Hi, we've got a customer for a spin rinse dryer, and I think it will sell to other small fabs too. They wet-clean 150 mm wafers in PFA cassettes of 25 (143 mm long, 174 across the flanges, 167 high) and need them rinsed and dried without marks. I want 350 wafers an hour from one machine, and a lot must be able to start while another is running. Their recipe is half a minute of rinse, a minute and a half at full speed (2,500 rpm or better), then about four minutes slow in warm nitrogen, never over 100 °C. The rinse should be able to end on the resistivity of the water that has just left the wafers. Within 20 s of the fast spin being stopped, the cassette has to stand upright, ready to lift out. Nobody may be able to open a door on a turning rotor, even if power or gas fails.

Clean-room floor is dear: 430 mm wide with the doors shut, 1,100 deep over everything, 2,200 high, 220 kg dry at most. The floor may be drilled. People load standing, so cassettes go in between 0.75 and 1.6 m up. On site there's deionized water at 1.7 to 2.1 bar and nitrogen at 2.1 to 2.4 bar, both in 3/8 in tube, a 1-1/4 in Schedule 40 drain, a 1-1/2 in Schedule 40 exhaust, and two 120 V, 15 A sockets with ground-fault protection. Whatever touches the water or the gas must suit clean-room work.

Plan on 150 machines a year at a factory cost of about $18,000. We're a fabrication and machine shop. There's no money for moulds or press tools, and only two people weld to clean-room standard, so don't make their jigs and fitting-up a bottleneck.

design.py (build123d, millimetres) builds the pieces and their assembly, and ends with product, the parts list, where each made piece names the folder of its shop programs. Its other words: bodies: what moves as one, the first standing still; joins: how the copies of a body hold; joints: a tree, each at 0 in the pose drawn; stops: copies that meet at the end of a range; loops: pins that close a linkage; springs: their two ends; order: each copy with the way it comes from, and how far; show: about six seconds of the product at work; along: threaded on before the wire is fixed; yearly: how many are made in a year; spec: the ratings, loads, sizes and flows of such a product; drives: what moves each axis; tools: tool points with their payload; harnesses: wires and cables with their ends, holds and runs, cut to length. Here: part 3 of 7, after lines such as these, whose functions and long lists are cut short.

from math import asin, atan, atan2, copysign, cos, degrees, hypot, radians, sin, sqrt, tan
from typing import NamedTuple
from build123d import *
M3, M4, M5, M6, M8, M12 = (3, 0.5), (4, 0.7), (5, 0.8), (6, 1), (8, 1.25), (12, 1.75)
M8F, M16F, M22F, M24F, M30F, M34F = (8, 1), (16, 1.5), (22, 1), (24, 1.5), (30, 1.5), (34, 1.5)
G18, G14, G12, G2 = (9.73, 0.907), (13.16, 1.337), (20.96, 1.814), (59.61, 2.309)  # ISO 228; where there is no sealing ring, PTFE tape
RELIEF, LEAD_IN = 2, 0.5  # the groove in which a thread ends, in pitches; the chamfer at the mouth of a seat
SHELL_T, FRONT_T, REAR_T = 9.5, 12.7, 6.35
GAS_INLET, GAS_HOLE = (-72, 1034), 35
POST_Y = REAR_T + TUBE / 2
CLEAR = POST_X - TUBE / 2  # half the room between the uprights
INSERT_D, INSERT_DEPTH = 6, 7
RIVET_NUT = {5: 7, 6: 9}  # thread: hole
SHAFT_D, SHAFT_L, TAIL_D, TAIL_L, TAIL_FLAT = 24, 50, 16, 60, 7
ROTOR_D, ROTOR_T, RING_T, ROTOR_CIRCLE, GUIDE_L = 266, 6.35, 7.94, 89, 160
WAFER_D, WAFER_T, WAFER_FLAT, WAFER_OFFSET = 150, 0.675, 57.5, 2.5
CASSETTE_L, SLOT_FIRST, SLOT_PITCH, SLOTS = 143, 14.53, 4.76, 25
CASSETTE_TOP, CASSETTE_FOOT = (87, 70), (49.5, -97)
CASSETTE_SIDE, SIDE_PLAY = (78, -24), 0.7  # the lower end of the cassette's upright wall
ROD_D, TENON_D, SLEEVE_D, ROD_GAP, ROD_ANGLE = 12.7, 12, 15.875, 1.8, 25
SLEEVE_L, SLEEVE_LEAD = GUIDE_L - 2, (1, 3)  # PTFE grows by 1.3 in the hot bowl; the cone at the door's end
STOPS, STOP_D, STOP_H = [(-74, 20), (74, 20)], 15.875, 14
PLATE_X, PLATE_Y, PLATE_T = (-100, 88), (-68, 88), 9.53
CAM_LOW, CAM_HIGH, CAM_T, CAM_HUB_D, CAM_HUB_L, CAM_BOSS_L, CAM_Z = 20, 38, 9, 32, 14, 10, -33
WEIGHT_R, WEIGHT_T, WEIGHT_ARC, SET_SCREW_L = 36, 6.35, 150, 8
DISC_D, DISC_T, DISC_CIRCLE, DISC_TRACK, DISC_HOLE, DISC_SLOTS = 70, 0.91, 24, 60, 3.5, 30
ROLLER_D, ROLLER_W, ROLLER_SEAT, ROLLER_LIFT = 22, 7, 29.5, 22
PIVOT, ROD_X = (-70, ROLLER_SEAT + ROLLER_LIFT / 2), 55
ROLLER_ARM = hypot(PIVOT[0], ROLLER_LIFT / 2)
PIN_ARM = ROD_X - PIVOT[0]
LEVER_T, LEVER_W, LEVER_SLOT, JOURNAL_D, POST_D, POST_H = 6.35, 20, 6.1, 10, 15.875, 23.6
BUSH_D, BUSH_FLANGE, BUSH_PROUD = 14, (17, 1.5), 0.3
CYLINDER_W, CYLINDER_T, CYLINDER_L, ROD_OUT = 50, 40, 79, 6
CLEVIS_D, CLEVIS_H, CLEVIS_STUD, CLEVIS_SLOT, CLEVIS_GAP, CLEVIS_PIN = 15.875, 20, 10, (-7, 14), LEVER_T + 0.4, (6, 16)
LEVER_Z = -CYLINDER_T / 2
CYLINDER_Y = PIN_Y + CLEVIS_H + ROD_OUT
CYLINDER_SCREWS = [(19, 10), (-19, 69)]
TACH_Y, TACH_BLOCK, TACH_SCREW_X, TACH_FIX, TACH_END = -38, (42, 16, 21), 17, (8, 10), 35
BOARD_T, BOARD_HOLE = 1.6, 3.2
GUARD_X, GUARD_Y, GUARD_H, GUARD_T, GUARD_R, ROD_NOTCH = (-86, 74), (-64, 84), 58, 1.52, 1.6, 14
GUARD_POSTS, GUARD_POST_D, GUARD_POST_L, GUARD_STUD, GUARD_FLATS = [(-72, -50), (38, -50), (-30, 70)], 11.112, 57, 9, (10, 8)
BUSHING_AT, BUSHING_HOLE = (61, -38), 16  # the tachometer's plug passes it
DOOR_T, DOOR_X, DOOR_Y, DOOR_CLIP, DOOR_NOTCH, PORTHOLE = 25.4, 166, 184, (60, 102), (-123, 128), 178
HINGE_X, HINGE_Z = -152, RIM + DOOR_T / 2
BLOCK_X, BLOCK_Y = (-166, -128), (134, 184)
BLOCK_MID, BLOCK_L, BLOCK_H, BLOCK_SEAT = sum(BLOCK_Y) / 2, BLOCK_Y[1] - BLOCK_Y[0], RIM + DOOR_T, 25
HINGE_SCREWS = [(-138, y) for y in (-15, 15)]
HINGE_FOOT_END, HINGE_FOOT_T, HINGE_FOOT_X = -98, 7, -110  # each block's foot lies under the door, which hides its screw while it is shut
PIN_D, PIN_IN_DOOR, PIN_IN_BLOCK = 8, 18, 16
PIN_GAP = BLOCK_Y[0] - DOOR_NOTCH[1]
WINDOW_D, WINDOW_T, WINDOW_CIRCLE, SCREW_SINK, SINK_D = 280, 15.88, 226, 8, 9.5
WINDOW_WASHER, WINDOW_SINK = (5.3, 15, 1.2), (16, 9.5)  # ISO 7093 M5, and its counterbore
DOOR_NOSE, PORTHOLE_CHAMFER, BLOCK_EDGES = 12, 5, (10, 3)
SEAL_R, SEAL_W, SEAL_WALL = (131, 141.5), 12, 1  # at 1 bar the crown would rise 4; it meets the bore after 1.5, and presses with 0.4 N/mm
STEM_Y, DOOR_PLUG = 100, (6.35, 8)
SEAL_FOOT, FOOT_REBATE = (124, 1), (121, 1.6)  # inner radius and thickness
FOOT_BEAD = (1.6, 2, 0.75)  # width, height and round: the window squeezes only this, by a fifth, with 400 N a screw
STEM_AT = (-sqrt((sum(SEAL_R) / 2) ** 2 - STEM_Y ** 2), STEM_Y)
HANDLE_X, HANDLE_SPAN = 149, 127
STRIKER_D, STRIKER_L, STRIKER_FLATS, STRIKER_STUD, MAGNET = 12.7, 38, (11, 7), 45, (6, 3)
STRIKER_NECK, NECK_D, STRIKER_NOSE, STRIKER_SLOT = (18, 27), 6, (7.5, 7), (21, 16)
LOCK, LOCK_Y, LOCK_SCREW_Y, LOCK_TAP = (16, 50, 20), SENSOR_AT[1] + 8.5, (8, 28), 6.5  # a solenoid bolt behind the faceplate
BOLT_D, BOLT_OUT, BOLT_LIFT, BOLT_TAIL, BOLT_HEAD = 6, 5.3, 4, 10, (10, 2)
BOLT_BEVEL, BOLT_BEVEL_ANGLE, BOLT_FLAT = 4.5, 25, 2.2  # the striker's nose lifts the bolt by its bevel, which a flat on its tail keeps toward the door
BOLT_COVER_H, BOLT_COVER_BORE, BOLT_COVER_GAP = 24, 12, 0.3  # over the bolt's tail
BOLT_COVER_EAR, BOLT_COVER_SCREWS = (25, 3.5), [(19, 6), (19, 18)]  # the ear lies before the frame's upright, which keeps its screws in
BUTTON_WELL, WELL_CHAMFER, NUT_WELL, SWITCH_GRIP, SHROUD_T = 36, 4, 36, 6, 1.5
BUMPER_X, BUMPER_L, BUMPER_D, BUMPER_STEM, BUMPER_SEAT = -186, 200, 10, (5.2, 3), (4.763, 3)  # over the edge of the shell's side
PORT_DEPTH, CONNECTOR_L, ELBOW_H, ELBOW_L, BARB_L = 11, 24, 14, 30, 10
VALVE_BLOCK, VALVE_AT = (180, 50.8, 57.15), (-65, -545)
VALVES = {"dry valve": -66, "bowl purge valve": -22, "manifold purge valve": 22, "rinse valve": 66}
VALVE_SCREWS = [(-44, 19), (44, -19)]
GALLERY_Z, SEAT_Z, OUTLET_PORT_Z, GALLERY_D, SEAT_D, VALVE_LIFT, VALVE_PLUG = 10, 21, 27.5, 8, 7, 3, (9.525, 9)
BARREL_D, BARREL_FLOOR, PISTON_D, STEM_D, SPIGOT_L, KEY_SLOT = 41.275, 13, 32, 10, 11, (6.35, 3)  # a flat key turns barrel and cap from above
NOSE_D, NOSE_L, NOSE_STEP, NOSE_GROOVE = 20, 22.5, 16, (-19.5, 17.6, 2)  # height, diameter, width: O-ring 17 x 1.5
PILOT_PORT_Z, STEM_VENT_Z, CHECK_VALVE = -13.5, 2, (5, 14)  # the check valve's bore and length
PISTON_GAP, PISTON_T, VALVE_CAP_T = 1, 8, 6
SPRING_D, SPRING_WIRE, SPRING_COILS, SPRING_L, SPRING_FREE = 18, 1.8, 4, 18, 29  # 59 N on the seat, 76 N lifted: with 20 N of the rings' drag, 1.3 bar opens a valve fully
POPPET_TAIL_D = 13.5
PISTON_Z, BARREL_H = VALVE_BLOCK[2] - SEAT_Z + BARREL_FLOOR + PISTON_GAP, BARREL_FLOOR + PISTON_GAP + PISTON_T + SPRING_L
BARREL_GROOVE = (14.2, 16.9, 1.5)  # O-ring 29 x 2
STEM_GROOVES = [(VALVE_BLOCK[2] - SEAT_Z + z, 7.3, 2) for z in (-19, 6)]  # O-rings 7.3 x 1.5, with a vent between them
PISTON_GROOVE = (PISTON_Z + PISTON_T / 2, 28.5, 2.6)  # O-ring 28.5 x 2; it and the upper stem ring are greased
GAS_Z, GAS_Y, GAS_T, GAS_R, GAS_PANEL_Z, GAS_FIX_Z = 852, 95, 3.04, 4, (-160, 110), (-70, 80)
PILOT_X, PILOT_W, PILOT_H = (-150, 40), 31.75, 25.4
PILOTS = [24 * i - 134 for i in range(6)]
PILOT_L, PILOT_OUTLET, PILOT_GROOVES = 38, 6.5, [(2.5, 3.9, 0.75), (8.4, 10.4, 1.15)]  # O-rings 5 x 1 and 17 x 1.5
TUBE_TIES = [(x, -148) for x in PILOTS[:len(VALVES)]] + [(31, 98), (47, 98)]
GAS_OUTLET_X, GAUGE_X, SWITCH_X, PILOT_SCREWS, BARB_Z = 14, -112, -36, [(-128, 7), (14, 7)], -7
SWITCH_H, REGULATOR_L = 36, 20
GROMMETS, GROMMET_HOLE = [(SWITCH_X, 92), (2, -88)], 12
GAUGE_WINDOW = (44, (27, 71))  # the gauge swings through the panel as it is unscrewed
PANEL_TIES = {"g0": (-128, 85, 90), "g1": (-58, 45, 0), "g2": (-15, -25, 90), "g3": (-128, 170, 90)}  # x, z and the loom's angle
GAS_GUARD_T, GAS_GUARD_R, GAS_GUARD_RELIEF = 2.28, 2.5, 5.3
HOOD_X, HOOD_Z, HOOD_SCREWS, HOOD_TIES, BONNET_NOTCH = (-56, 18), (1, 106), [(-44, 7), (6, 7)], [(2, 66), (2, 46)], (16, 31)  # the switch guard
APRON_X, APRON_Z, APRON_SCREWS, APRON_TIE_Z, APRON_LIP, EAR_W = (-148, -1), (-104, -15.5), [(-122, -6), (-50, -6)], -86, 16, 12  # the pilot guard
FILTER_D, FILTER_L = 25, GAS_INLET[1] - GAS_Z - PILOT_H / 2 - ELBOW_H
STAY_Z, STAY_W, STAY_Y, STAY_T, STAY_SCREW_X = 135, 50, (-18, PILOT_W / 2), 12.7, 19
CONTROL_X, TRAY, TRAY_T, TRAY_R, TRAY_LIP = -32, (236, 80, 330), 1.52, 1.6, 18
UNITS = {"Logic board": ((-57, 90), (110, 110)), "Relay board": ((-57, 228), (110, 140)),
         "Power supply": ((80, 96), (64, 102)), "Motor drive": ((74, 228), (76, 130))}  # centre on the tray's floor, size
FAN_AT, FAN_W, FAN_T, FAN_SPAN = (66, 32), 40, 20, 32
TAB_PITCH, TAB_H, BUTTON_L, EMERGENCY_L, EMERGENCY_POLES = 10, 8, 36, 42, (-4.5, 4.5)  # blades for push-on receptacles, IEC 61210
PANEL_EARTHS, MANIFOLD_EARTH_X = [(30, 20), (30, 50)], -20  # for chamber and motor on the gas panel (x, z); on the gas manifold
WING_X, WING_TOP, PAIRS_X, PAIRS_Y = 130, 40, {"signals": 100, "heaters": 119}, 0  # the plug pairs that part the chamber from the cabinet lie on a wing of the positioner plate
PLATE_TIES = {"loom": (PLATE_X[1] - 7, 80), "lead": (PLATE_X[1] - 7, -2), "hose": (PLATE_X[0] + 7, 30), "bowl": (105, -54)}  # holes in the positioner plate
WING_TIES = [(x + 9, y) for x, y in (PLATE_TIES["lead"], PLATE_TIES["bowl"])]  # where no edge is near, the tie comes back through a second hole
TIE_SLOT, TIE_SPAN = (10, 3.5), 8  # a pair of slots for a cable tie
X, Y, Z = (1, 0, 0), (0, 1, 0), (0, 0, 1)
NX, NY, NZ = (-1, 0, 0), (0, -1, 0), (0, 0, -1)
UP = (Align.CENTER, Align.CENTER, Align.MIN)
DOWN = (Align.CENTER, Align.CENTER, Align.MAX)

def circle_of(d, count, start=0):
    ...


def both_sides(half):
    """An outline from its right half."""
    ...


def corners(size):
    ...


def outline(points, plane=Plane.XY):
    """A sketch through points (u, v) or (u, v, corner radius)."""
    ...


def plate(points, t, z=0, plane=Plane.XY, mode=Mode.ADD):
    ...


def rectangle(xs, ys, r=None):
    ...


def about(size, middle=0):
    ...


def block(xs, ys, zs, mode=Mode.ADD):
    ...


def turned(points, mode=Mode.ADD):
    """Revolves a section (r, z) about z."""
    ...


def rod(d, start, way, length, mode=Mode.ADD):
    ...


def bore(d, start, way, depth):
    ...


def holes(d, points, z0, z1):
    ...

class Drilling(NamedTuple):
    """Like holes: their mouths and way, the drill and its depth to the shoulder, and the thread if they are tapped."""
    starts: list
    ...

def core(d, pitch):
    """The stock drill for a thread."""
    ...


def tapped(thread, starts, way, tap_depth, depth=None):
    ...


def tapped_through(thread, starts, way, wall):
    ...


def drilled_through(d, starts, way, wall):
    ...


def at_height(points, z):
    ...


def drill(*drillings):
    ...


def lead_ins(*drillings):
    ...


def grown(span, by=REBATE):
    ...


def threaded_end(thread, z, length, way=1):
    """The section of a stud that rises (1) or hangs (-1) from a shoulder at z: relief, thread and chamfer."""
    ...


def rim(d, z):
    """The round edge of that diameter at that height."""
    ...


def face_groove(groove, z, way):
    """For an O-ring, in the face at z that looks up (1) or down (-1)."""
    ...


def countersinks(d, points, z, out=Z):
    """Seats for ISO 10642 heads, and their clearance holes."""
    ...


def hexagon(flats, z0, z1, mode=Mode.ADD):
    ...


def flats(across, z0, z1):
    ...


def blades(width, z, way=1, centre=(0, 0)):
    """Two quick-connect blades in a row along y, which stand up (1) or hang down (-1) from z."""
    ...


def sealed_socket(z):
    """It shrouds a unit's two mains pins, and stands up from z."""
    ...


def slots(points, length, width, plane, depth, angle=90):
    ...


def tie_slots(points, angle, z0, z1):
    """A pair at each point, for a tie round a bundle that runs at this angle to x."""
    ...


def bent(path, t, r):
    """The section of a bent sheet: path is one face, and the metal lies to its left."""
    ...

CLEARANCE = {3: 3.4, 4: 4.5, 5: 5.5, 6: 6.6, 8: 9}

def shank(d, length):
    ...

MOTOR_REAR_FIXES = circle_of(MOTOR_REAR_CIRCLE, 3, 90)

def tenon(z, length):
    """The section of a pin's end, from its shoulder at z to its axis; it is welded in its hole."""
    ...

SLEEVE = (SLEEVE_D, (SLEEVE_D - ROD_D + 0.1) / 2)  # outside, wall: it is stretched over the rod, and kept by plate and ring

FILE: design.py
def make_rod_sleeve():
    r, inner, (step, cone) = SLEEVE_D / 2, SLEEVE_D / 2 - SLEEVE[1], SLEEVE_LEAD
    with BuildPart() as p:
        turned([(inner, 0), (r, 0), (r, SLEEVE_L - cone), (r - step, SLEEVE_L), (inner, SLEEVE_L)])
    return p.part


def make_stop_pin():
    r = STOP_D / 2
    with BuildPart() as p:
        turned([*reversed(tenon(0, -ROTOR_T)), (r, 0), (r, STOP_H - 1), (r - 1, STOP_H), (0, STOP_H)])
    return p.part


def make_cassette():
    """Wafer slots 150: 25 at 4.76, the first 14.53 from the crossbar end, bottoms 152 apart."""
    (tx, ty), (fx, fy), r, inner = CASSETTE_TOP, CASSETTE_FOOT, WAFER_D / 2 + 1, 42
    lift = sqrt(r ** 2 - inner ** 2) - sqrt((r - 1) ** 2 - inner ** 2)  # the wafers rest at the slots' lower ends
    side = [(70.5, ty), (tx, ty), (tx, ty - 3), (CASSETTE_SIDE[0], ty - 3), CASSETTE_SIDE, (fx, -66), (fx, fy), (fx - 3.5, fy), (fx - 3.5, -69), (inner, -66), (inner, -58), (70.5, -20)]
    groove = [(60, -2.1), (r, -0.85), (r, 0.85), (60, 2.1)]
    with BuildPart() as slot:
        revolve(outline(groove, Plane.XZ), Axis((0, 0, 0), (0, 0, -1)), 180)
        for way in (-1, 1):
            extrude(outline([(way * u, v) for u, v in groove], Plane.XZ), ty, dir=(0, 1, 0))
    with BuildPart() as p:
        for way in (-1, 1):
            plate([(way * x, y) for x, y in side], CASSETTE_L)
        with Locations(*[(0, lift, SLOT_FIRST + i * SLOT_PITCH) for i in range(SLOTS)]):
            add(slot.part, mode=Mode.SUBTRACT)
        block(about(144), about(16), (0, 5))  # crossbar
        plate(both_sides([(72, 50), (72, -20), (inner + 2, -65)]), 2.5, CASSETTE_L - 2.5)  # end wall
    return p.part


def make_wafer():
    with BuildPart() as p:
        Cylinder(WAFER_D / 2, WAFER_T)
        block(about(WAFER_D), (-WAFER_D, -sqrt(WAFER_D ** 2 - WAFER_FLAT ** 2) / 2), about(1), Mode.SUBTRACT)
    return p.part


# ================================================================ rotor stop positioner and tachometer
TACH_FIXES = [(x, TACH_Y - BOARD_T - TACH_FIX[1]) for x in (-TACH_FIX[0], TACH_FIX[0])]
CYLINDER_FIXES = [(ROD_X + x, CYLINDER_Y + y) for x, y in CYLINDER_SCREWS]
POSITIONER_HOLES = drilled_through(CLEARANCE[5], at_height([*MOTOR_REAR_FIXES, *PLATE_TIES.values(), *WING_TIES], 0), Z, PLATE_T)
POSITIONER_TAPS = [tapped_through(thread, at_height(points, 0), Z, PLATE_T) for thread, points in ((M6, [PIVOT, *GUARD_POSTS]), (M5, CYLINDER_FIXES), (M4, TACH_FIXES))]


def make_positioner_plate():
    (left, right), (bottom, top), arm, tip = PLATE_X, PLATE_Y, ROD_X - CYLINDER_W / 2 - 5, CYLINDER_Y + CYLINDER_L
    with BuildPart() as p:
        plate([(x, y, 8) for x, y in ((left, bottom), (WING_X, bottom), (WING_X, WING_TOP), (right, WING_TOP), (right, tip), (arm, tip), (arm, top), (left, top))], PLATE_T)
        holes(40, [(0, 0)], 0, PLATE_T)
        holes(BUSHING_HOLE, [BUSHING_AT], 0, PLATE_T)
        drill(POSITIONER_HOLES, *POSITIONER_TAPS)
    return p.part


GUARD_TAP = tapped(M5, [(0, 0, GUARD_POST_L)], NZ, 11)
GUARD_RELIEF = GUARD_T + GUARD_R + 0.5


def make_guard_post():
    r, top = GUARD_POST_D / 2, GUARD_POST_L
    with BuildPart() as p:
        turned([(r, 0), *threaded_end(M6, 0, GUARD_STUD, -1), (0, -GUARD_STUD), (0, top), (r - LEAD_IN, top), (r, top - LEAD_IN)])
        drill(GUARD_TAP)
        flats(GUARD_FLATS[0], top - GUARD_FLATS[1], top)
    return p.part


def make_cam_guard():
    """It keeps hands and hoses in the open bay from cam, disc and lever. Built with its back on z = 0."""
    (left, right), (bottom, top), h = GUARD_X, GUARD_Y, GUARD_H
    with BuildPart() as p:
        plate(bent([(left, h), (left, 0), (right, 0), (right, h)], GUARD_T, GUARD_R), top - bottom - 2 * GUARD_RELIEF, GUARD_RELIEF - top, Plane.XZ)
        plate(bent([(bottom, h), (bottom, 0), (top, 0), (top, h)], GUARD_T, GUARD_R), right - left - 2 * GUARD_RELIEF, left + GUARD_RELIEF, Plane.YZ)
        holes(CLEARANCE[5], GUARD_POSTS, 0, GUARD_T)
        slots([(ROD_X, GUARD_T + GUARD_POST_L)], CYLINDER_T + ROD_NOTCH, ROD_NOTCH, Plane.XZ.offset(-top), GUARD_T)
        slots([(10 * i, 5) for i in range(-4, 5)], 70, 4, Plane.XY, GUARD_T)  # vents, too narrow for a finger
    return p.part


CAM_TOP = CAM_T + CAM_HUB_L
DISC_FIXES, WEIGHT_FIXES = circle_of(DISC_CIRCLE, 3, 60), [polar(DISC_CIRCLE / 2, a) for a in (30, 150)]
DISC_TAPS = tapped(M3, at_height(DISC_FIXES, CAM_TOP), NZ, 6.5)
WEIGHT_TAPS = tapped(M4, at_height(WEIGHT_FIXES, -CAM_BOSS_L), Z, 7)
SET_SCREW_TAP = tapped_through(M5, [(CAM_HUB_D / 2, 0, CAM_TOP - CAM_HUB_L / 2)], NX, (CAM_HUB_D - TAIL_D) / 2)


def make_cam():
    """A heart of even rise: from any angle the roller drives it to the notch, where the rotor stands upright."""
    heart = [polar(CAM_HIGH - (CAM_HIGH - CAM_LOW) * abs(a - 180) / 180, 90 + a) for a in range(0, 361, 30)]
    with BuildPart() as p:
        with BuildSketch():
            with BuildLine():
                for i in range(0, 12, 2):
                    ThreePointArc(*heart[i:i + 3])
            make_face()
            with Locations((0, ROLLER_SEAT)):
                Circle(ROLLER_D / 2, mode=Mode.SUBTRACT)
        extrude(amount=CAM_T)
        rod(CAM_HUB_D, (0, 0, -CAM_BOSS_L), Z, CAM_BOSS_L + CAM_TOP)
        holes(TAIL_D, [(0, 0)], -CAM_BOSS_L, CAM_TOP)
        chamfer([rim(TAIL_D, CAM_TOP), rim(CAM_HUB_D, CAM_TOP), rim(CAM_HUB_D, -CAM_BOSS_L)], LEAD_IN)
        drill(DISC_TAPS, WEIGHT_TAPS, SET_SCREW_TAP)
    return p.part


def make_counterweight():
    """It lies behind the roller's screw, on the side of the cam's notch, and balances the cam's nose."""
    start, hub = 90 - WEIGHT_ARC / 2, CAM_HUB_D / 2
    with BuildPart() as p:
        with BuildSketch() as fan:
            with BuildLine():
                rim_arc = CenterArc((0, 0), WEIGHT_R, start, WEIGHT_ARC)
                hub_arc = CenterArc((0, 0), hub, 220, 100)
                Line(rim_arc @ 1, hub_arc @ 0)
                Line(hub_arc @ 1, rim_arc @ 0)
            make_face()
            fillet(fan.vertices().sort_by(Axis.Y)[-2:], 3)
        extrude(amount=WEIGHT_T)
        holes(TAIL_D + 0.1, [(0, 0)], 0, WEIGHT_T)
        holes(CLEARANCE[4], WEIGHT_FIXES, 0, WEIGHT_T)
    return p.part


def make_tach_disc():
    with BuildPart() as p:
        Cylinder(DISC_D / 2, DISC_T, align=UP)
        holes(TAIL_D + 0.2, [(0, 0)], 0, DISC_T)
        holes(CLEARANCE[3], DISC_FIXES, 0, DISC_T)
        holes(DISC_HOLE, circle_of(DISC_TRACK, DISC_SLOTS), 0, DISC_T)
    return p.part


def make_roller():
    """Outer ring of a 608 bearing, with its sunk shields."""
    with BuildPart() as p:
        turned(rectangle((6.35, ROLLER_D / 2), (0, ROLLER_W)))
        for z in (0, ROLLER_W - 0.5):
            holes(19.2, [(0, 0)], z, z + 0.5)
    return p.part


ROLLER_TAP = tapped_through(M8, [(ROLLER_ARM, 0, LEVER_T)], NZ, LEVER_T)


def make_lever():
    with BuildPart() as p:
        with BuildSketch():
            with Locations((PIN_ARM / 2 + 1, 0)):
                SlotCenterToCenter(PIN_ARM + 2, LEVER_W)
            with Locations((PIN_ARM + 1, 0)):
                SlotCenterToCenter(4, LEVER_SLOT, mode=Mode.SUBTRACT)
        extrude(amount=LEVER_T)
        holes(BUSH_D, [(0, 0)], 0, LEVER_T)
        chamfer(rim(BUSH_D, LEVER_T), LEAD_IN)
        drill(ROLLER_TAP)
    return p.part


def make_lever_bush():
    inner, tight, flange, top = JOURNAL_D / 2, BUSH_D / 2 + 0.03, BUSH_FLANGE[0] / 2, LEVER_T + BUSH_FLANGE[1]
    with BuildPart() as p:
        turned([(inner, -BUSH_PROUD), (tight - 0.3, -BUSH_PROUD), (tight, 0.5), (tight, LEVER_T), (flange, LEVER_T), (flange, top), (inner + LEAD_IN, top), (inner, top - LEAD_IN)])
    return p.part


POST_SHOULDER = -LEVER_Z - LEVER_T / 2 - BUSH_FLANGE[1] - 0.1


def make_lever_post():
    inner, journal = CLEARANCE[6] / 2, JOURNAL_D / 2 - 0.045
    with BuildPart() as p:
        turned([(inner, 0), (POST_D / 2, 0), (POST_D / 2, POST_SHOULDER), (journal, POST_SHOULDER), (journal, POST_H - 0.3), (journal - 0.3, POST_H), (inner, POST_H)])
    return p.part


def make_cylinder_body():
    with BuildPart() as p:
        block(about(CYLINDER_W), (0, CYLINDER_L), about(CYLINDER_T))
        chamfer(p.edges().filter_by(Axis.Y), 1)
        bore(10.1, (0, 0, 0), (0, 1, 0), 62)
        bore(5, (0, CYLINDER_L, 0), (0, -1, 0), 6)
        holes(CLEARANCE[5], CYLINDER_SCREWS, *about(CYLINDER_T))
    return p.part


def make_cylinder_rod():
    with BuildPart() as p:
        rod(10, (0, -ROD_OUT, 0), (0, 1, 0), 62 + ROD_OUT)
        bore(6, (0, -ROD_OUT, 0), (0, 1, 0), 12)
    return p.part


CLEVIS_EYE = CLEVIS_PIN[0] - 0.03


def make_clevis():
    r, foot = CLEVIS_D / 2, CLEVIS_SLOT[0]
    with BuildPart() as p:
        turned([(0, foot), (r - 1, foot), (r, foot + 1), (r, CLEVIS_H), *threaded_end(M6, CLEVIS_H, CLEVIS_STUD), (0, CLEVIS_H + CLEVIS_STUD)])
        block(about(2 * CLEVIS_D), about(CLEVIS_GAP), CLEVIS_SLOT, Mode.SUBTRACT)
        bore(CLEVIS_EYE, (0, -CLEVIS_D, 0), Y, 2 * CLEVIS_D)
    return p.part


TACH_RECESS = (2 * TACH_SCREW_X - 8, 4)  # room for the light fork's leads
TACH_TAPS = tapped(M3, [(x, 0, 0) for x in about(2 * TACH_SCREW_X)], NZ, 6)
TACH_HOLES = drilled_through(CLEARANCE[4], [(x, TACH_BLOCK[2] / 2, -TACH_FIX[1]) for x in about(2 * TACH_FIX[0])], NY, TACH_BLOCK[2])


def make_tach_block():
    w, h, d = TACH_BLOCK
    with BuildPart() as p:
        Box(w, d, h, align=DOWN)
        block(about(TACH_RECESS[0]), about(d), (-TACH_RECESS[1], 0), Mode.SUBTRACT)
        drill(TACH_TAPS, TACH_HOLES)
    return p.part


def make_light_fork():
    """ITR9608: the beam crosses its gap 8 above the board."""
    with BuildPart() as p:
        plate(both_sides([(6.5, 0), (6.5, 10.5), (2.5, 10.5), (2.5, 2.3)]), 6, -3, Plane.YZ)
    return p.part


def make_tach_board():
    with BuildPart() as p:
        plate(rectangle((-TACH_BLOCK[0] / 2, TACH_END), about(TACH_BLOCK[2] - 1)), BOARD_T)
        holes(BOARD_HOLE, [(-TACH_SCREW_X, 0), (TACH_SCREW_X, 0)], 0, BOARD_T)
    return p.part


# ================================================================ door
DOOR_EDGE, WINDOW_FIXES = HINGE_X - DOOR_T / 2, circle_of(WINDOW_CIRCLE, 4, 45)
DOOR_HALF = [(DOOR_EDGE, DOOR_NOTCH[1]), (*DOOR_NOTCH, 5.5), (DOOR_NOTCH[0], DOOR_Y, 5), (DOOR_CLIP[0], DOOR_Y, 10), (DOOR_X, DOOR_CLIP[1], 10)]
DOOR_OUTLINE = DOOR_HALF + [(x, -y, *r) for x, y, *r in reversed(DOOR_HALF)]
DOOR_HOLES = drilled_through(CLEARANCE[5], at_height(WINDOW_FIXES + [(HANDLE_X, y) for y in about(HANDLE_SPAN)], DOOR_T), NZ, DOOR_T)
WINDOW_SINKS = Drilling(at_height(WINDOW_FIXES, DOOR_T), NZ, *WINDOW_SINK, flat=True)
HANDLE_SINK = Drilling([(HANDLE_X, -HANDLE_SPAN / 2, 0)], Z, SINK_D, SCREW_SINK, flat=True)
PIN_SEATS = [Drilling([(HINGE_X, side * DOOR_NOTCH[1], DOOR_T / 2)], (0, -side, 0), PIN_D, PIN_IN_DOOR) for side in (-1, 1)]
# The seal's gas comes down the upper pin, across the door and into the seal's stem.
DOOR_DOWN_WAY = Drilling(PIN_SEATS[1].starts, NY, 3.5, DOOR_NOTCH[1] - STEM_Y)
DOOR_CROSS_WAY = Drilling([(DOOR_EDGE, STEM_Y, DOOR_T / 2)], X, 4, STEM_AT[0] - DOOR_EDGE)
DOOR_PLUG_SEAT = Drilling(DOOR_CROSS_WAY.starts, X, 6.4, DOOR_PLUG[1])
STEM_SEAT = Drilling([(*STEM_AT, 0)], Z, 5, DOOR_T / 2 + 3)


def make_door():
    with BuildPart() as p:
        plate(DOOR_OUTLINE, DOOR_T)
        fillet(p.edges().filter_by(Axis.Y).group_by(Axis.X)[0], DOOR_NOSE)
        holes(PORTHOLE, [(0, 0)], 0, DOOR_T)
        chamfer(rim(PORTHOLE, DOOR_T), PORTHOLE_CHAMFER)
        drill(DOOR_HOLES, WINDOW_SINKS, HANDLE_SINK, *PIN_SEATS, DOOR_DOWN_WAY, DOOR_CROSS_WAY, DOOR_PLUG_SEAT, STEM_SEAT)
        lead_ins(*PIN_SEATS)
    return p.part


def insert_seats(starts, way):
    """For heat-set inserts M5 x 8."""
    return Drilling(starts, way, INSERT_D, 9.5)


WINDOW_SEATS = insert_seats(at_height(WINDOW_FIXES, 0), NZ)
CHANNEL_W = SEAL_W + 0.5


def make_window():
    """With the door it forms the channel of the inflatable seal, and clamps its foot."""
    r, (rebate, deep) = WINDOW_D / 2, FOOT_REBATE
    with BuildPart() as p:
        turned([(0, -WINDOW_T), (r - 1, -WINDOW_T), (r, 1 - WINDOW_T), (r, -CHANNEL_W), (SEAL_R[0], -CHANNEL_W), (SEAL_R[0], -deep), (rebate, -deep), (rebate, 0), (0, 0)])
        drill(WINDOW_SEATS)
    return p.part


def make_door_seal():
    (inner, outer), (foot, t), (bead, high, r) = SEAL_R, SEAL_FOOT, FOOT_BEAD
    with BuildPart() as p:
        turned([(foot, 0), (foot, -high, r), (foot + bead, -high, r), (foot + bead, -t), (inner, -t), (inner, -SEAL_W, 2), (outer, -SEAL_W, 2), (outer, 0, 2)])
        rod(5.4, (*STEM_AT, -1), Z, 9)
        turned(rectangle(grown(SEAL_R, -SEAL_WALL), grown((-SEAL_W, 0), -SEAL_WALL), 1), Mode.SUBTRACT)
        holes(2.5, [STEM_AT], -3, 8)
    return p.part


BLOCK_HOLES = drilled_through(CLEARANCE[5], at_height(HINGE_SCREWS, BLOCK_H), NZ, BLOCK_H)
BLOCK_SINKS = Drilling(BLOCK_HOLES.starts, NZ, SINK_D, BLOCK_H - BLOCK_SEAT, flat=True)
UPPER_PIN_SEAT = Drilling([(HINGE_X, -BLOCK_L / 2, HINGE_Z)], Y, PIN_D, PIN_IN_BLOCK)
BARB_SEAT = insert_seats([(HINGE_X, 0, 0)], Z)
BLOCK_WAYS = [Drilling(BARB_SEAT.starts, Z, 4.2, HINGE_Z + 3), Drilling(UPPER_PIN_SEAT.starts, Y, 3.5, BLOCK_L / 2)]
LOWER_PIN_TAP = tapped_through(M8, [(HINGE_X, BLOCK_L / 2, HINGE_Z)], NY, BLOCK_L / 2)
DRIVER_WAY = Drilling(UPPER_PIN_SEAT.starts, Y, PIN_D + 0.5, BLOCK_L / 2)  # a screwdriver reaches the lower pin through it


def make_hinge_block(upper):
    with BuildPart() as p:
        plate([(BLOCK_X[0], 0), (HINGE_FOOT_END, 0), (HINGE_FOOT_END, HINGE_FOOT_T, 2), (BLOCK_X[1], HINGE_FOOT_T, 3),
               (BLOCK_X[1], BLOCK_H, BLOCK_EDGES[1]), (BLOCK_X[0], BLOCK_H, BLOCK_EDGES[0])], BLOCK_L, -BLOCK_L / 2, Plane.XZ)
        countersinks(5, [(HINGE_FOOT_X, 0)], HINGE_FOOT_T)
        drill(BLOCK_HOLES, BLOCK_SINKS, *([UPPER_PIN_SEAT, BARB_SEAT, *BLOCK_WAYS] if upper else [LOWER_PIN_TAP, DRIVER_WAY]))
        if upper:
            lead_ins(UPPER_PIN_SEAT)
    return p.part


PIN_GROOVES, PIN_GROOVE_D, PIN_GROOVE_W, PIN_BORE = (-11, PIN_GAP + 11), 5.6, 2, 3  # O-rings 5.5 x 1.5, in the block and in the door
PIN_THREAD, PIN_SLOT = (-20, PIN_GAP - 1), (1.2, 2)


def make_upper_pin():
    inner, tight, free, tip = PIN_BORE / 2, PIN_D / 2 + 0.04, PIN_D / 2 - 0.05, PIN_GAP + PIN_IN_DOOR - 1
    with BuildPart() as p:
        turned([(inner, -PIN_IN_BLOCK), (tight - 0.4, -PIN_IN_BLOCK), (tight, 1 - PIN_IN_BLOCK), (tight, 0), (free, 0.5), (free, tip - 1), (free - 0.4, tip), (inner, tip)])
        for z in PIN_GROOVES:
            turned(rectangle((PIN_GROOVE_D / 2, PIN_D), about(PIN_GROOVE_W, z)), Mode.SUBTRACT)
    return p.part


def make_lower_pin():
    """Its thread sets the door's height; the door turns on its tip."""
    r, free, tip, (foot, neck) = PIN_D / 2, PIN_D / 2 - 0.05, PIN_GAP + PIN_IN_DOOR, PIN_THREAD
    with BuildPart() as p:
        turned([(0, foot), (r - 0.9, foot), (r, foot + 0.9), (r, neck), (free, neck + 0.5), (free, tip - 1), (free - 1, tip), (0, tip)])
        block(about(PIN_D), about(PIN_SLOT[0]), (foot, foot + PIN_SLOT[1]), Mode.SUBTRACT)
    return p.part


def make_bumper():
    """A half-round strip; its stem is pushed into the panel's groove."""
    stem, depth = BUMPER_STEM
    with BuildPart() as p:
        Cylinder(BUMPER_D / 2, BUMPER_L + BUMPER_D, rotation=(90, 0, 0))
        fillet(p.edges().filter_by(GeomType.CIRCLE), 2)
        split(bisect_by=Plane.XY)
        with BuildSketch():
            SlotCenterToCenter(BUMPER_L, stem, rotation=90)
        extrude(amount=-depth)
        chamfer(p.faces().sort_by(Axis.Z)[0].edges(), LEAD_IN)
    return p.part


def make_handle():
    y0, y1 = about(HANDLE_SPAN)
    with BuildPart() as p:
        with BuildLine() as path:
            FilletPolyline((0, y0, 0), (0, y0, 35), (0, y1, 35), (0, y1, 0), radius=15)
        with BuildSketch():
            with Locations((0, y0)):
                Circle(5)
        sweep(path=path.line)
        holes(5, [(0, y0), (0, y1)], 0, 12)
    return p.part


STRIKER_TAP = tapped(M5, [(0, 0, 0)], Z, 11.5)
MAGNET_SEAT = Drilling([(0, 0, STRIKER_L)], NZ, MAGNET[0] + 0.1, MAGNET[1], flat=True)


def make_striker():
    """The nut of the handle's upper stud: the lock's bolt drops behind its head, which carries the door switch's magnet."""
    r, neck, (start, head), (nose, cone) = STRIKER_D / 2, NECK_D / 2, STRIKER_NECK, STRIKER_NOSE
    with BuildPart() as p:
        turned([(0, 0), (r, 0), (r, start), (neck, start), (neck, head), (r, head), (r, STRIKER_L - cone), (nose / 2, STRIKER_L), (0, STRIKER_L)])
        drill(STRIKER_TAP, MAGNET_SEAT)
        flats(STRIKER_FLATS[0], 0, STRIKER_FLATS[1])
    return p.part


LOCK_TAPS = Drilling([(0, -LOCK[2] / 2, z) for z in LOCK_SCREW_Y], Y, M4[0], LOCK_TAP, M4, LOCK_TAP, flat=True)
ARMATURE = (9, 36, 41)  # diameter, and its ends over the lock's foot


def make_door_lock():
    """Its spring throws the bolt and its coil draws it, so that the door stays locked without power or gas. Built with the bolt along z."""
    (width, length, depth), (d, low, high) = LOCK, ARMATURE
    with BuildPart() as p:
        plate(rectangle(about(width), about(depth), 1), length)
        holes(BOLT_D + 0.1, [(0, 0)], 0, length)
        holes(d + 0.2, [(0, 0)], low, high + BOLT_LIFT)
        block(about(BOLT_D), (BOLT_FLAT + 0.05, BOLT_D), (high + BOLT_LIFT, length))
        drill(LOCK_TAPS)
    return p.part


def make_lock_bolt():
    r, (d, low, high), neck, (head, t) = BOLT_D / 2, ARMATURE, LOCK[1] + BOLT_TAIL, BOLT_HEAD
    with BuildPart() as p:
        turned([(0, -BOLT_OUT), (r - 0.3, -BOLT_OUT), (r, 0.3 - BOLT_OUT), (r, low), (d / 2, low), (d / 2, high), (r, high), (r, neck), (head / 2, neck), (head / 2, neck + t), (0, neck + t)])
        plate([(-r, -BOLT_OUT), (BOLT_BEVEL - r, -BOLT_OUT), (-r, BOLT_BEVEL * tan(radians(BOLT_BEVEL_ANGLE)) - BOLT_OUT)], 2 * BOLT_D, -BOLT_D, Plane.YZ, Mode.SUBTRACT)
        block(about(BOLT_D), (BOLT_FLAT, BOLT_D), (high, neck), Mode.SUBTRACT)
    return p.part


def make_bolt_cover():
    """The bolt's tail moves in its bore. It comes off only with the chamber out of the cabinet. Built standing on the lock's end."""
    (width, _, depth), (end, t) = LOCK, BOLT_COVER_EAR
    right, front = width / 2, -depth / 2
    with BuildPart() as p:
        plate([(-right, front), (end, front), (end, front + t), (right, front + t, 2), (right, -front), (-right, -front)], BOLT_COVER_H)
        holes(BOLT_COVER_BORE, [(0, 0)], 0, BOLT_TAIL + BOLT_HEAD[1] + BOLT_LIFT + 1)
        for x, z in BOLT_COVER_SCREWS:
            countersinks(4, [(x, front + t)], z, Y)
    return p.part


# ================================================================ buttons
def panel_switch(length, poles=(0,)):
    """An M22 barrel through the panel, and the contacts behind it."""
    turned([(0, -length), (10, -length), (10, -16), (11, -16), (11, 0), (0, 0)])
    for x in poles:
        blades(2.8, -length, -1, (x, 0))


def make_button():
    with BuildPart() as p:
        panel_switch(BUTTON_L)
        turned([(0, 0), (14.5, 0), (14.5, 11, 2), (11.5, 11), (11.5, 9), (11, 9), (11, 12, 1), (0, 12)])
    return p.part


def make_emergency_button():
    with BuildPart() as p:
        panel_switch(EMERGENCY_L, EMERGENCY_POLES)
        turned([(0, 0), (15, 0), (15, 10), (11, 10), (11, 18), (20, 18), (20, 29, 5), (0, 31)])
    return p.part

def make_emergency_guard():
    with BuildPart() as p:
        turned([(11.2, 0), (22.5, 0), (24.5, 26), (22.5, 26), (20.5, SHROUD_T), (11.2, SHROUD_T)])
        block(about(60), about(30), (8, 26), Mode.SUBTRACT)
    return p.part


def make_key_switch():
    with BuildPart() as p:
        panel_switch(BUTTON_L)
        turned([(0, 0), (14, 0), (14, 3), (11, 7), (0, 7)])
        block(about(2), about(9), (2, 7), Mode.SUBTRACT)
    return p.part


def make_buzzer():
    with BuildPart() as p:
        panel_switch(BUTTON_L)
        turned([(0, 0), (14.5, 0), (14.5, 9, 2), (0, 9)])
        holes(2.5, [(0, 0)] + circle_of(14, 6), 6, 9)
    return p.part


# ================================================================ fittings and valves
def make_connector():
    """G1/4 to 3/8 in tube."""
    with BuildPart() as p:
        turned([(0, -9), (G14[0] / 2, -9), (G14[0] / 2, 9), (9.5, 9), (9.5, CONNECTOR_L - 2), (8, CONNECTOR_L), (0, CONNECTOR_L)])
        hexagon(17, 0, 6)
        holes(6.4, [(0, 0)], -9, CONNECTOR_L)
    return p.part


def make_elbow():
    """G1/4 to 3/8 in tube, which leaves along x."""
    with BuildPart() as p:
        rod(G14[0], (0, 0, -9), (0, 0, 1), 9)
        block(about(17), about(17), (0, ELBOW_H + 8.5))
        rod(13, (0, 0, ELBOW_H), (1, 0, 0), 16)
        rod(19, (15, 0, ELBOW_H), (1, 0, 0), ELBOW_L - 15)
        holes(7, [(0, 0)], -9, ELBOW_H + 4)
        bore(6.4, (0, 0, ELBOW_H), (1, 0, 0), ELBOW_L)
    return p.part


def make_barb():
    """M5 to 4 mm tube."""
    with BuildPart() as p:
        turned([(0, -4), (2.5, -4), (2.5, 0), (3, 0), (3, BARB_L), (0, BARB_L)])
        hexagon(7, 0, 4)
        holes(2, [(0, 0)], -4, BARB_L)
    return p.part


def make_port_plug():
    """DIN 908 G1/8, with its sealing ring."""
    with BuildPart() as p:
        turned(shank(G18[0], 8) + [(G18[0] / 2, 0), (7, 0), (7, 3), (0, 3)])
        hexagon(5, -2, 3, Mode.SUBTRACT)
    return p.part


VALVE_END, VALVE_SIDE = VALVE_BLOCK[0] / 2, VALVE_BLOCK[1] / 2
_, PURGE_X, BLOW_X, RINSE_X = VALVES.values()
SEATS = [(x, 0) for x in VALVES.values()]
VALVE_THREADS = Drilling(at_height(SEATS, VALVE_BLOCK[2]), NZ, core(*M24F), NOSE_STEP, M24F, SPIGOT_L + 2.5, flat=True)
VALVE_CHAMBERS = Drilling(at_height(SEATS, VALVE_BLOCK[2] - NOSE_STEP), NZ, NOSE_D, VALVE_BLOCK[2] - NOSE_STEP - SEAT_Z, flat=True)
SEAT_HOLES = Drilling(at_height(SEATS, SEAT_Z), NZ, SEAT_D, SEAT_Z - GALLERY_Z)
VALVE_HOLES = drilled_through(CLEARANCE[5], at_height(VALVE_SCREWS, VALVE_BLOCK[2]), NZ, VALVE_BLOCK[2])
# Nitrogen feeds the first three seats from below, water the fourth; the last two share the way to the water manifold.
FEED_GALLERY = Drilling([(-VALVE_END, 0, GALLERY_Z)], X, GALLERY_D, VALVE_END + BLOW_X + 4)
CHECK_X = BLOW_X + NOSE_D / 2 + 8  # a check valve here keeps the water from the gas
CROSS_GALLERY = Drilling([(VALVE_END, 0, OUTLET_PORT_Z)], NX, GALLERY_D, VALVE_END - CHECK_X)
CHECK_WAY = Drilling(CROSS_GALLERY.starts, NX, 6, VALVE_END - BLOW_X - NOSE_D / 2 + 1)
VALVE_PLUG_SEATS = [gallery._replace(d=9.6, depth=VALVE_PLUG[1]) for gallery in (FEED_GALLERY, CROSS_GALLERY)]
FEED_PORTS = tapped(G14, [(x, -VALVE_SIDE, GALLERY_Z) for x in (PURGE_X, RINSE_X)], Y, PORT_DEPTH, VALVE_SIDE + 4)
DRY_PORT = tapped(G14, [(-VALVE_END, 0, OUTLET_PORT_Z)], X, PORT_DEPTH, 17)
OUTLET_PORTS = tapped(G14, [(x, VALVE_SIDE, OUTLET_PORT_Z) for x in (PURGE_X, RINSE_X)], NY, PORT_DEPTH, 17)
# The pilot's gas enters the ring under each barrel's thread, so that a barrel may stop at any angle.
PILOT_INSERTS = insert_seats([(x, VALVE_SIDE, VALVE_BLOCK[2] + PILOT_PORT_Z) for x in VALVES.values()], NY)
PILOT_FEEDS = Drilling(PILOT_INSERTS.starts, NY, 2.5, VALVE_SIDE - NOSE_D / 2)


def make_valve_block():
    inner, outer, depth = BARREL_GROOVE
    with BuildPart() as p:
        Box(*VALVE_BLOCK, align=UP)
        drill(VALVE_THREADS, VALVE_CHAMBERS, SEAT_HOLES, VALVE_HOLES, FEED_GALLERY, CROSS_GALLERY, CHECK_WAY, *VALVE_PLUG_SEATS, FEED_PORTS, DRY_PORT, OUTLET_PORTS, PILOT_INSERTS, PILOT_FEEDS)
        lead_ins(VALVE_CHAMBERS)
        with BuildSketch(Plane.XY.offset(VALVE_BLOCK[2])):
            with Locations(*SEATS):
                Circle(outer)
                Circle(inner, mode=Mode.SUBTRACT)
        extrude(amount=-depth, mode=Mode.SUBTRACT)
    return p.part


def make_check_valve():
    """The water presses it on its step. It is drawn open"""
    (inner, length), r = CHECK_VALVE, GALLERY_D / 2 + 0.04
    with BuildPart() as p:
        turned([(inner / 2, 0), (r - 0.3, 0), (r, 1), (r, length), (inner / 2, length)])
    return p.part


PILOT_WAYS = [Drilling([(7.8, 0, BARREL_FLOOR)], NZ, 2.8, BARREL_FLOOR - PILOT_PORT_Z), Drilling([(NOSE_D / 2, 0, PILOT_PORT_Z)], NX, 2, 2.2)]  # they lead the pilot's gas under the piston
STEM_VENT = drilled_through(2, [(-BARREL_D / 2, 0, STEM_VENT_Z)], X, (BARREL_D - STEM_D) / 2)  # a worn ring shows here
CAP_THREAD_L = SPIGOT_L + 1.5


def key_slot(top):
    block(about(BARREL_D), about(KEY_SLOT[0]), (top - KEY_SLOT[1], top), Mode.SUBTRACT)


def shaft_grooves(*grooves):
    for z, d, width in grooves:
        turned(rectangle((d / 2, d), about(width, z)), Mode.SUBTRACT)


def make_valve_barrel():
    """The ring on its nose keeps the fluid from the thread."""
    r, stem, piston, thread, crest, end = BARREL_D / 2, STEM_D / 2, PISTON_D / 2, M34F[0] / 2, core(*M34F) / 2, BARREL_H - CAP_THREAD_L
    nose = NOSE_D / 2 - 0.05
    with BuildPart() as p:
        turned([(r, 0), *threaded_end(M24F, 0, SPIGOT_L, -1), (nose, -SPIGOT_L), (nose, LEAD_IN - NOSE_L), (nose - LEAD_IN, -NOSE_L), (stem, -NOSE_L),
                (stem, BARREL_FLOOR - 1), (stem + LEAD_IN, BARREL_FLOOR), (piston, BARREL_FLOOR), (piston, end - 3.5), (crest, end - 2.5), (crest, end), (thread, end), (thread, BARREL_H), (r, BARREL_H)])
        shaft_grooves(NOSE_GROOVE)
        key_slot(BARREL_H)
        drill(*PILOT_WAYS, STEM_VENT)
    return p.part


def make_poppet():
    """Its tail guides the spring, and stops on the cap."""
    stem, piston, tail, top = STEM_D / 2 - 0.05, PISTON_D / 2 - 0.05, POPPET_TAIL_D / 2, PISTON_Z + PISTON_T
    tip = top + SPRING_L - VALVE_LIFT
    with BuildPart() as p:
        turned([(0, -2), (2, -2), (SEAT_D / 2 - 0.2, 0), (stem, 0), (stem, PISTON_Z), (piston, PISTON_Z), (piston, top), (tail, top), (tail, tip - 1), (tail - 1, tip), (0, tip)])
        shaft_grooves(*STEM_GROOVES, PISTON_GROOVE)
    return p.part


SPRING_WELL, CAP_VENT = Drilling([(0, 0, -SPIGOT_L)], Z, SPRING_D + 1, SPIGOT_L, flat=True), drilled_through(2, [(0, 0, VALVE_CAP_T)], NZ, VALVE_CAP_T)


def make_valve_cap():
    r = BARREL_D / 2
    with BuildPart() as p:
        turned([(r, 0), *threaded_end(M34F, 0, SPIGOT_L, -1), (0, -SPIGOT_L), (0, VALVE_CAP_T), (r - 1, VALVE_CAP_T), (r, VALVE_CAP_T - 1)])
        key_slot(VALVE_CAP_T)
        drill(SPRING_WELL, CAP_VENT)
    return p.part


STAY_SCREWS = [(x, STAY_Z) for x in about(2 * STAY_SCREW_X, GAS_INLET[0])]
GAS_EDGE, GAS_LIP, GAS_TONGUE = TUBE_TIES[-1][0] + 10, REAR_T + 3, (GAS_INLET[0] - 38, GAS_INLET[0] + 62, GAS_INLET[1] - GAS_Z - ELBOW_H)  # the inlet's elbow turns over the tongue
GAS_SHOULDER = (PANEL_TIES["g3"][0] - 14, PANEL_TIES["g3"][1] + 14)


def gas_panel_face(left):
    """The face that carries manifold, filter and ties, from x = left on."""
    (bottom, top), (x0, x1, tip), (x2, shoulder) = GAS_PANEL_Z, GAS_TONGUE, GAS_SHOULDER
    with BuildSketch() as face:
        add(outline([(left, bottom), (GAS_EDGE, bottom, 4), (GAS_EDGE, top, 4), (x1, top, 4), (x1, tip, 8), (x0, tip, 4),
                     (x0, shoulder, 8), (x2, shoulder, 8), (x2, top, 4), (left, top)]))
        add(outline(rectangle(about(GAUGE_WINDOW[0], GAUGE_X), GAUGE_WINDOW[1], 4)), mode=Mode.SUBTRACT)
        for d, points in ((CLEARANCE[5], PILOT_SCREWS), (RIVET_NUT[5], STAY_SCREWS), (M4[0], PANEL_EARTHS), (GROMMET_HOLE, GROMMETS)):
            with Locations(*points):
                Circle(d / 2, mode=Mode.SUBTRACT)
        with Locations(*[Pos(x, z) * Rot(0, 0, angle) for x, z, angle in [*at_height(TUBE_TIES, 90), *PANEL_TIES.values()]]), GridLocations(0, TIE_SPAN, 1, 2):
            Rectangle(*TIE_SLOT, mode=Mode.SUBTRACT)
    return face.sketch


def make_gas_panel():
    left, front = GAS_R + GAS_T + 1 - CLEAR, GAS_Y + GAS_T
    with BuildPart() as p:
        plate(bent([(left, front), (-CLEAR, front), (-CLEAR, GAS_LIP)], GAS_T, GAS_R), GAS_PANEL_Z[1] - GAS_PANEL_Z[0], GAS_PANEL_Z[0])
        extrude(Plane.XZ.offset(-front) * gas_panel_face(left), GAS_T, dir=NY)
        for z in GAS_FIX_Z:
            bore(CLEARANCE[5], (-CLEAR, POST_Y, z), X, GAS_T)
    return p.part


def make_panel_grommet(hole, t):
    neck = hole / 2
    with BuildPart() as p:
        turned(rectangle((neck - 1.5, neck + 1.5), (-1.5, t + 1.5), 1))
        turned(rectangle((neck, neck + 2), (0, t)), Mode.SUBTRACT)
    return p.part


# Filtered nitrogen enters on top; each pilot below takes it through its stud and gives it to the port behind.
PILOT_GALLERY = tapped(G18, [(PILOT_X[1], 0, 0)], NX, 10, PILOT_X[1] - PILOTS[0] + 4)
FILTER_PORT, PROCESS_PORT = tapped(G14, [(GAS_INLET[0], 0, PILOT_H / 2)], NZ, PORT_DEPTH, 13.5), tapped(G14, [(GAS_OUTLET_X, 0, -PILOT_H / 2)], Z, PORT_DEPTH, 13.5)
SENSING_PORTS = tapped(G18, [(x, 0, PILOT_H / 2) for x in (GAUGE_X, SWITCH_X)], NZ, 8.5, PILOT_H / 2)
PILOT_INLETS = tapped(M5, [(x, 0, -PILOT_H / 2) for x in PILOTS], Z, 6, PILOT_H / 2)
PILOT_OUTLETS = Drilling([(x, -PILOT_OUTLET, -PILOT_H / 2) for x in PILOTS], Z, 2, PILOT_H / 2 + BARB_Z)
PILOT_PORTS = tapped(M5, [(x, -PILOT_W / 2, BARB_Z) for x in PILOTS], Y, 6, PILOT_W / 2 - PILOT_OUTLET + 1.2)
PILOT_TAPS = tapped(M5, [(x, PILOT_W / 2, z) for x, z in PILOT_SCREWS], NY, 8.5)
HOOD_TAPS, APRON_TAPS = [tapped(M4, [(x, -PILOT_W / 2, z) for x, z in screws], Y, 7.5) for screws in (HOOD_SCREWS, APRON_SCREWS)]


def make_pilot_manifold():
    with BuildPart() as p:
        block(PILOT_X, about(PILOT_W), about(PILOT_H))
        drill(PILOT_GALLERY, FILTER_PORT, PROCESS_PORT, SENSING_PORTS, PILOT_INLETS, PILOT_OUTLETS, PILOT_PORTS, PILOT_TAPS, HOOD_TAPS, APRON_TAPS)
    return p.part


def make_switch_guard():
    """It covers the pressure switch, and two tubes are tied on it. Built with its outside on z = 0; the notch passes the regulator's bonnet."""
    (left, right), (bottom, top), (notch_w, notch_top) = HOOD_X, HOOD_Z, BONNET_NOTCH
    depth, foot = PILOT_W + GAS_GUARD_T - 1, PILOT_H / 2 + 1
    with BuildPart() as p:
        plate(bent([(right, -depth), (right, 0), (left, 0), (left, -depth)], GAS_GUARD_T, GAS_GUARD_R), top - GAS_GUARD_RELIEF - foot, GAS_GUARD_RELIEF - top, Plane.XZ)
        plate(bent([(top, -depth), (top, 0), (bottom, 0)], GAS_GUARD_T, GAS_GUARD_R), right - left - 2 * GAS_GUARD_RELIEF, left + GAS_GUARD_RELIEF, Plane.YZ)
        slots([(PILOTS[-1], 0)], 2 * notch_top + notch_w / 2, notch_w, Plane.XY, -GAS_GUARD_T)
        holes(CLEARANCE[4], HOOD_SCREWS, -GAS_GUARD_T, 0)
        tie_slots(HOOD_TIES, 0, -GAS_GUARD_T, 0)
    return p.part


def make_pilot_guard():
    """An apron over the pilots' coils and leads, on which the valves' tubes are tied. Built with its outside on z = 0."""
    (left, right), (bottom, top) = APRON_X, APRON_Z
    with BuildPart() as p:
        plate(bent([(top, 0), (bottom, 0), (bottom, -APRON_LIP)], GAS_GUARD_T, GAS_GUARD_R), right - left, left, Plane.YZ)
        for x, y in APRON_SCREWS:
            plate(rectangle(about(EAR_W, x), (top - EAR_W, y + EAR_W / 2), 4), GAS_GUARD_T, -GAS_GUARD_T)
        holes(CLEARANCE[4], APRON_SCREWS, -GAS_GUARD_T, 0)
        tie_slots([(x, APRON_TIE_Z) for x in PILOTS[:len(VALVES)]], 90, -GAS_GUARD_T, 0)
    return p.part


def make_pilot_valve():
    """Its outlet is the ring between two O-rings."""
    with BuildPart() as p:
        turned([(1, -4), (2.5, -4), (2.5, 0), (11, 0), (11, 8), (10, 9), (10, PILOT_L, 2), (0, PILOT_L), (0, 4), (1, 4)])
        for groove in (*PILOT_GROOVES, (*about(2, PILOT_OUTLET), 1.5)):
            face_groove(groove, 0, -1)
        blades(2.8, PILOT_L)
    return p.part


def make_regulator():
    """M5 in and out, in line; its bonnet stands along y."""
    with BuildPart() as p:
        rod(M5[0], (0, 0, 0), NZ, 4)
        block(about(15), about(15), (0, REGULATOR_L))
        rod(14, (0, 0, REGULATOR_L / 2), Y, 26)
        rod(9, (0, 0, REGULATOR_L / 2), Y, 36)
        holes(2, [(0, 0)], -4, REGULATOR_L)
        holes(M5[0], [(0, 0)], REGULATOR_L - 6, REGULATOR_L)
    return p.part


def make_pressure_switch(mains):
    with BuildPart() as p:
        turned([(0, -7), (G18[0] / 2, -7), (G18[0] / 2, 7), (14, 7), (14, 20), (11, 22), (11, SWITCH_H), (0, SWITCH_H)])
        hexagon(14, 0, 7)
        if mains:
            sealed_socket(SWITCH_H)
        else:
            blades(6.3, SWITCH_H)
    return p.part


def make_gauge():
    with BuildPart() as p:
        rod(G18[0], (0, 0, -7), (0, 0, 1), 7)
        block(about(12), about(12), (0, 20))
        rod(40, (0, 8, 36), (0, -1, 0), 24)
        bore(36, (0, -16, 36), (0, 1, 0), 1.5)
    return p.part


def make_filter():
    r = FILTER_D / 2
    with BuildPart() as p:
        turned([(0, -9), (G14[0] / 2, -9), (G14[0] / 2, 12), (r, 12, 2), (r, FILTER_L - 14, 2), (0, FILTER_L - 14)])
        hexagon(19, 0, 12)
        hexagon(19, FILTER_L - 14, FILTER_L)
        holes(7, [(0, 0)], -9, FILTER_L)
        holes(G14[0], [(0, 0)], FILTER_L - PORT_DEPTH, FILTER_L)
    return p.part


STAY_HOLES = drilled_through(CLEARANCE[5], [(x, STAY_Y[0], 0) for x in about(2 * STAY_SCREW_X)], Y, STAY_Y[1] - STAY_Y[0])
STAY_BORE = FILTER_D + 0.3


def make_filter_stay():
    """It is unscrewed from the rear, and comes out with the filter."""
    with BuildPart() as p:
        plate(rectangle(about(STAY_W), STAY_Y, 1.5), STAY_T, -STAY_T / 2)
        holes(STAY_BORE, [(0, 0)], *about(STAY_T))
        drill(STAY_HOLES)
    return p.part


# ================================================================ controller
STANDOFFS = [(x + u, y + v) for (x, y), size in UNITS.values() for u, v in corners(size)]
FAN_FIXES = [(u, v) for u in about(FAN_SPAN) for v in about(FAN_SPAN)]
TRAY_RELIEF = TRAY_T + TRAY_R + 0.5
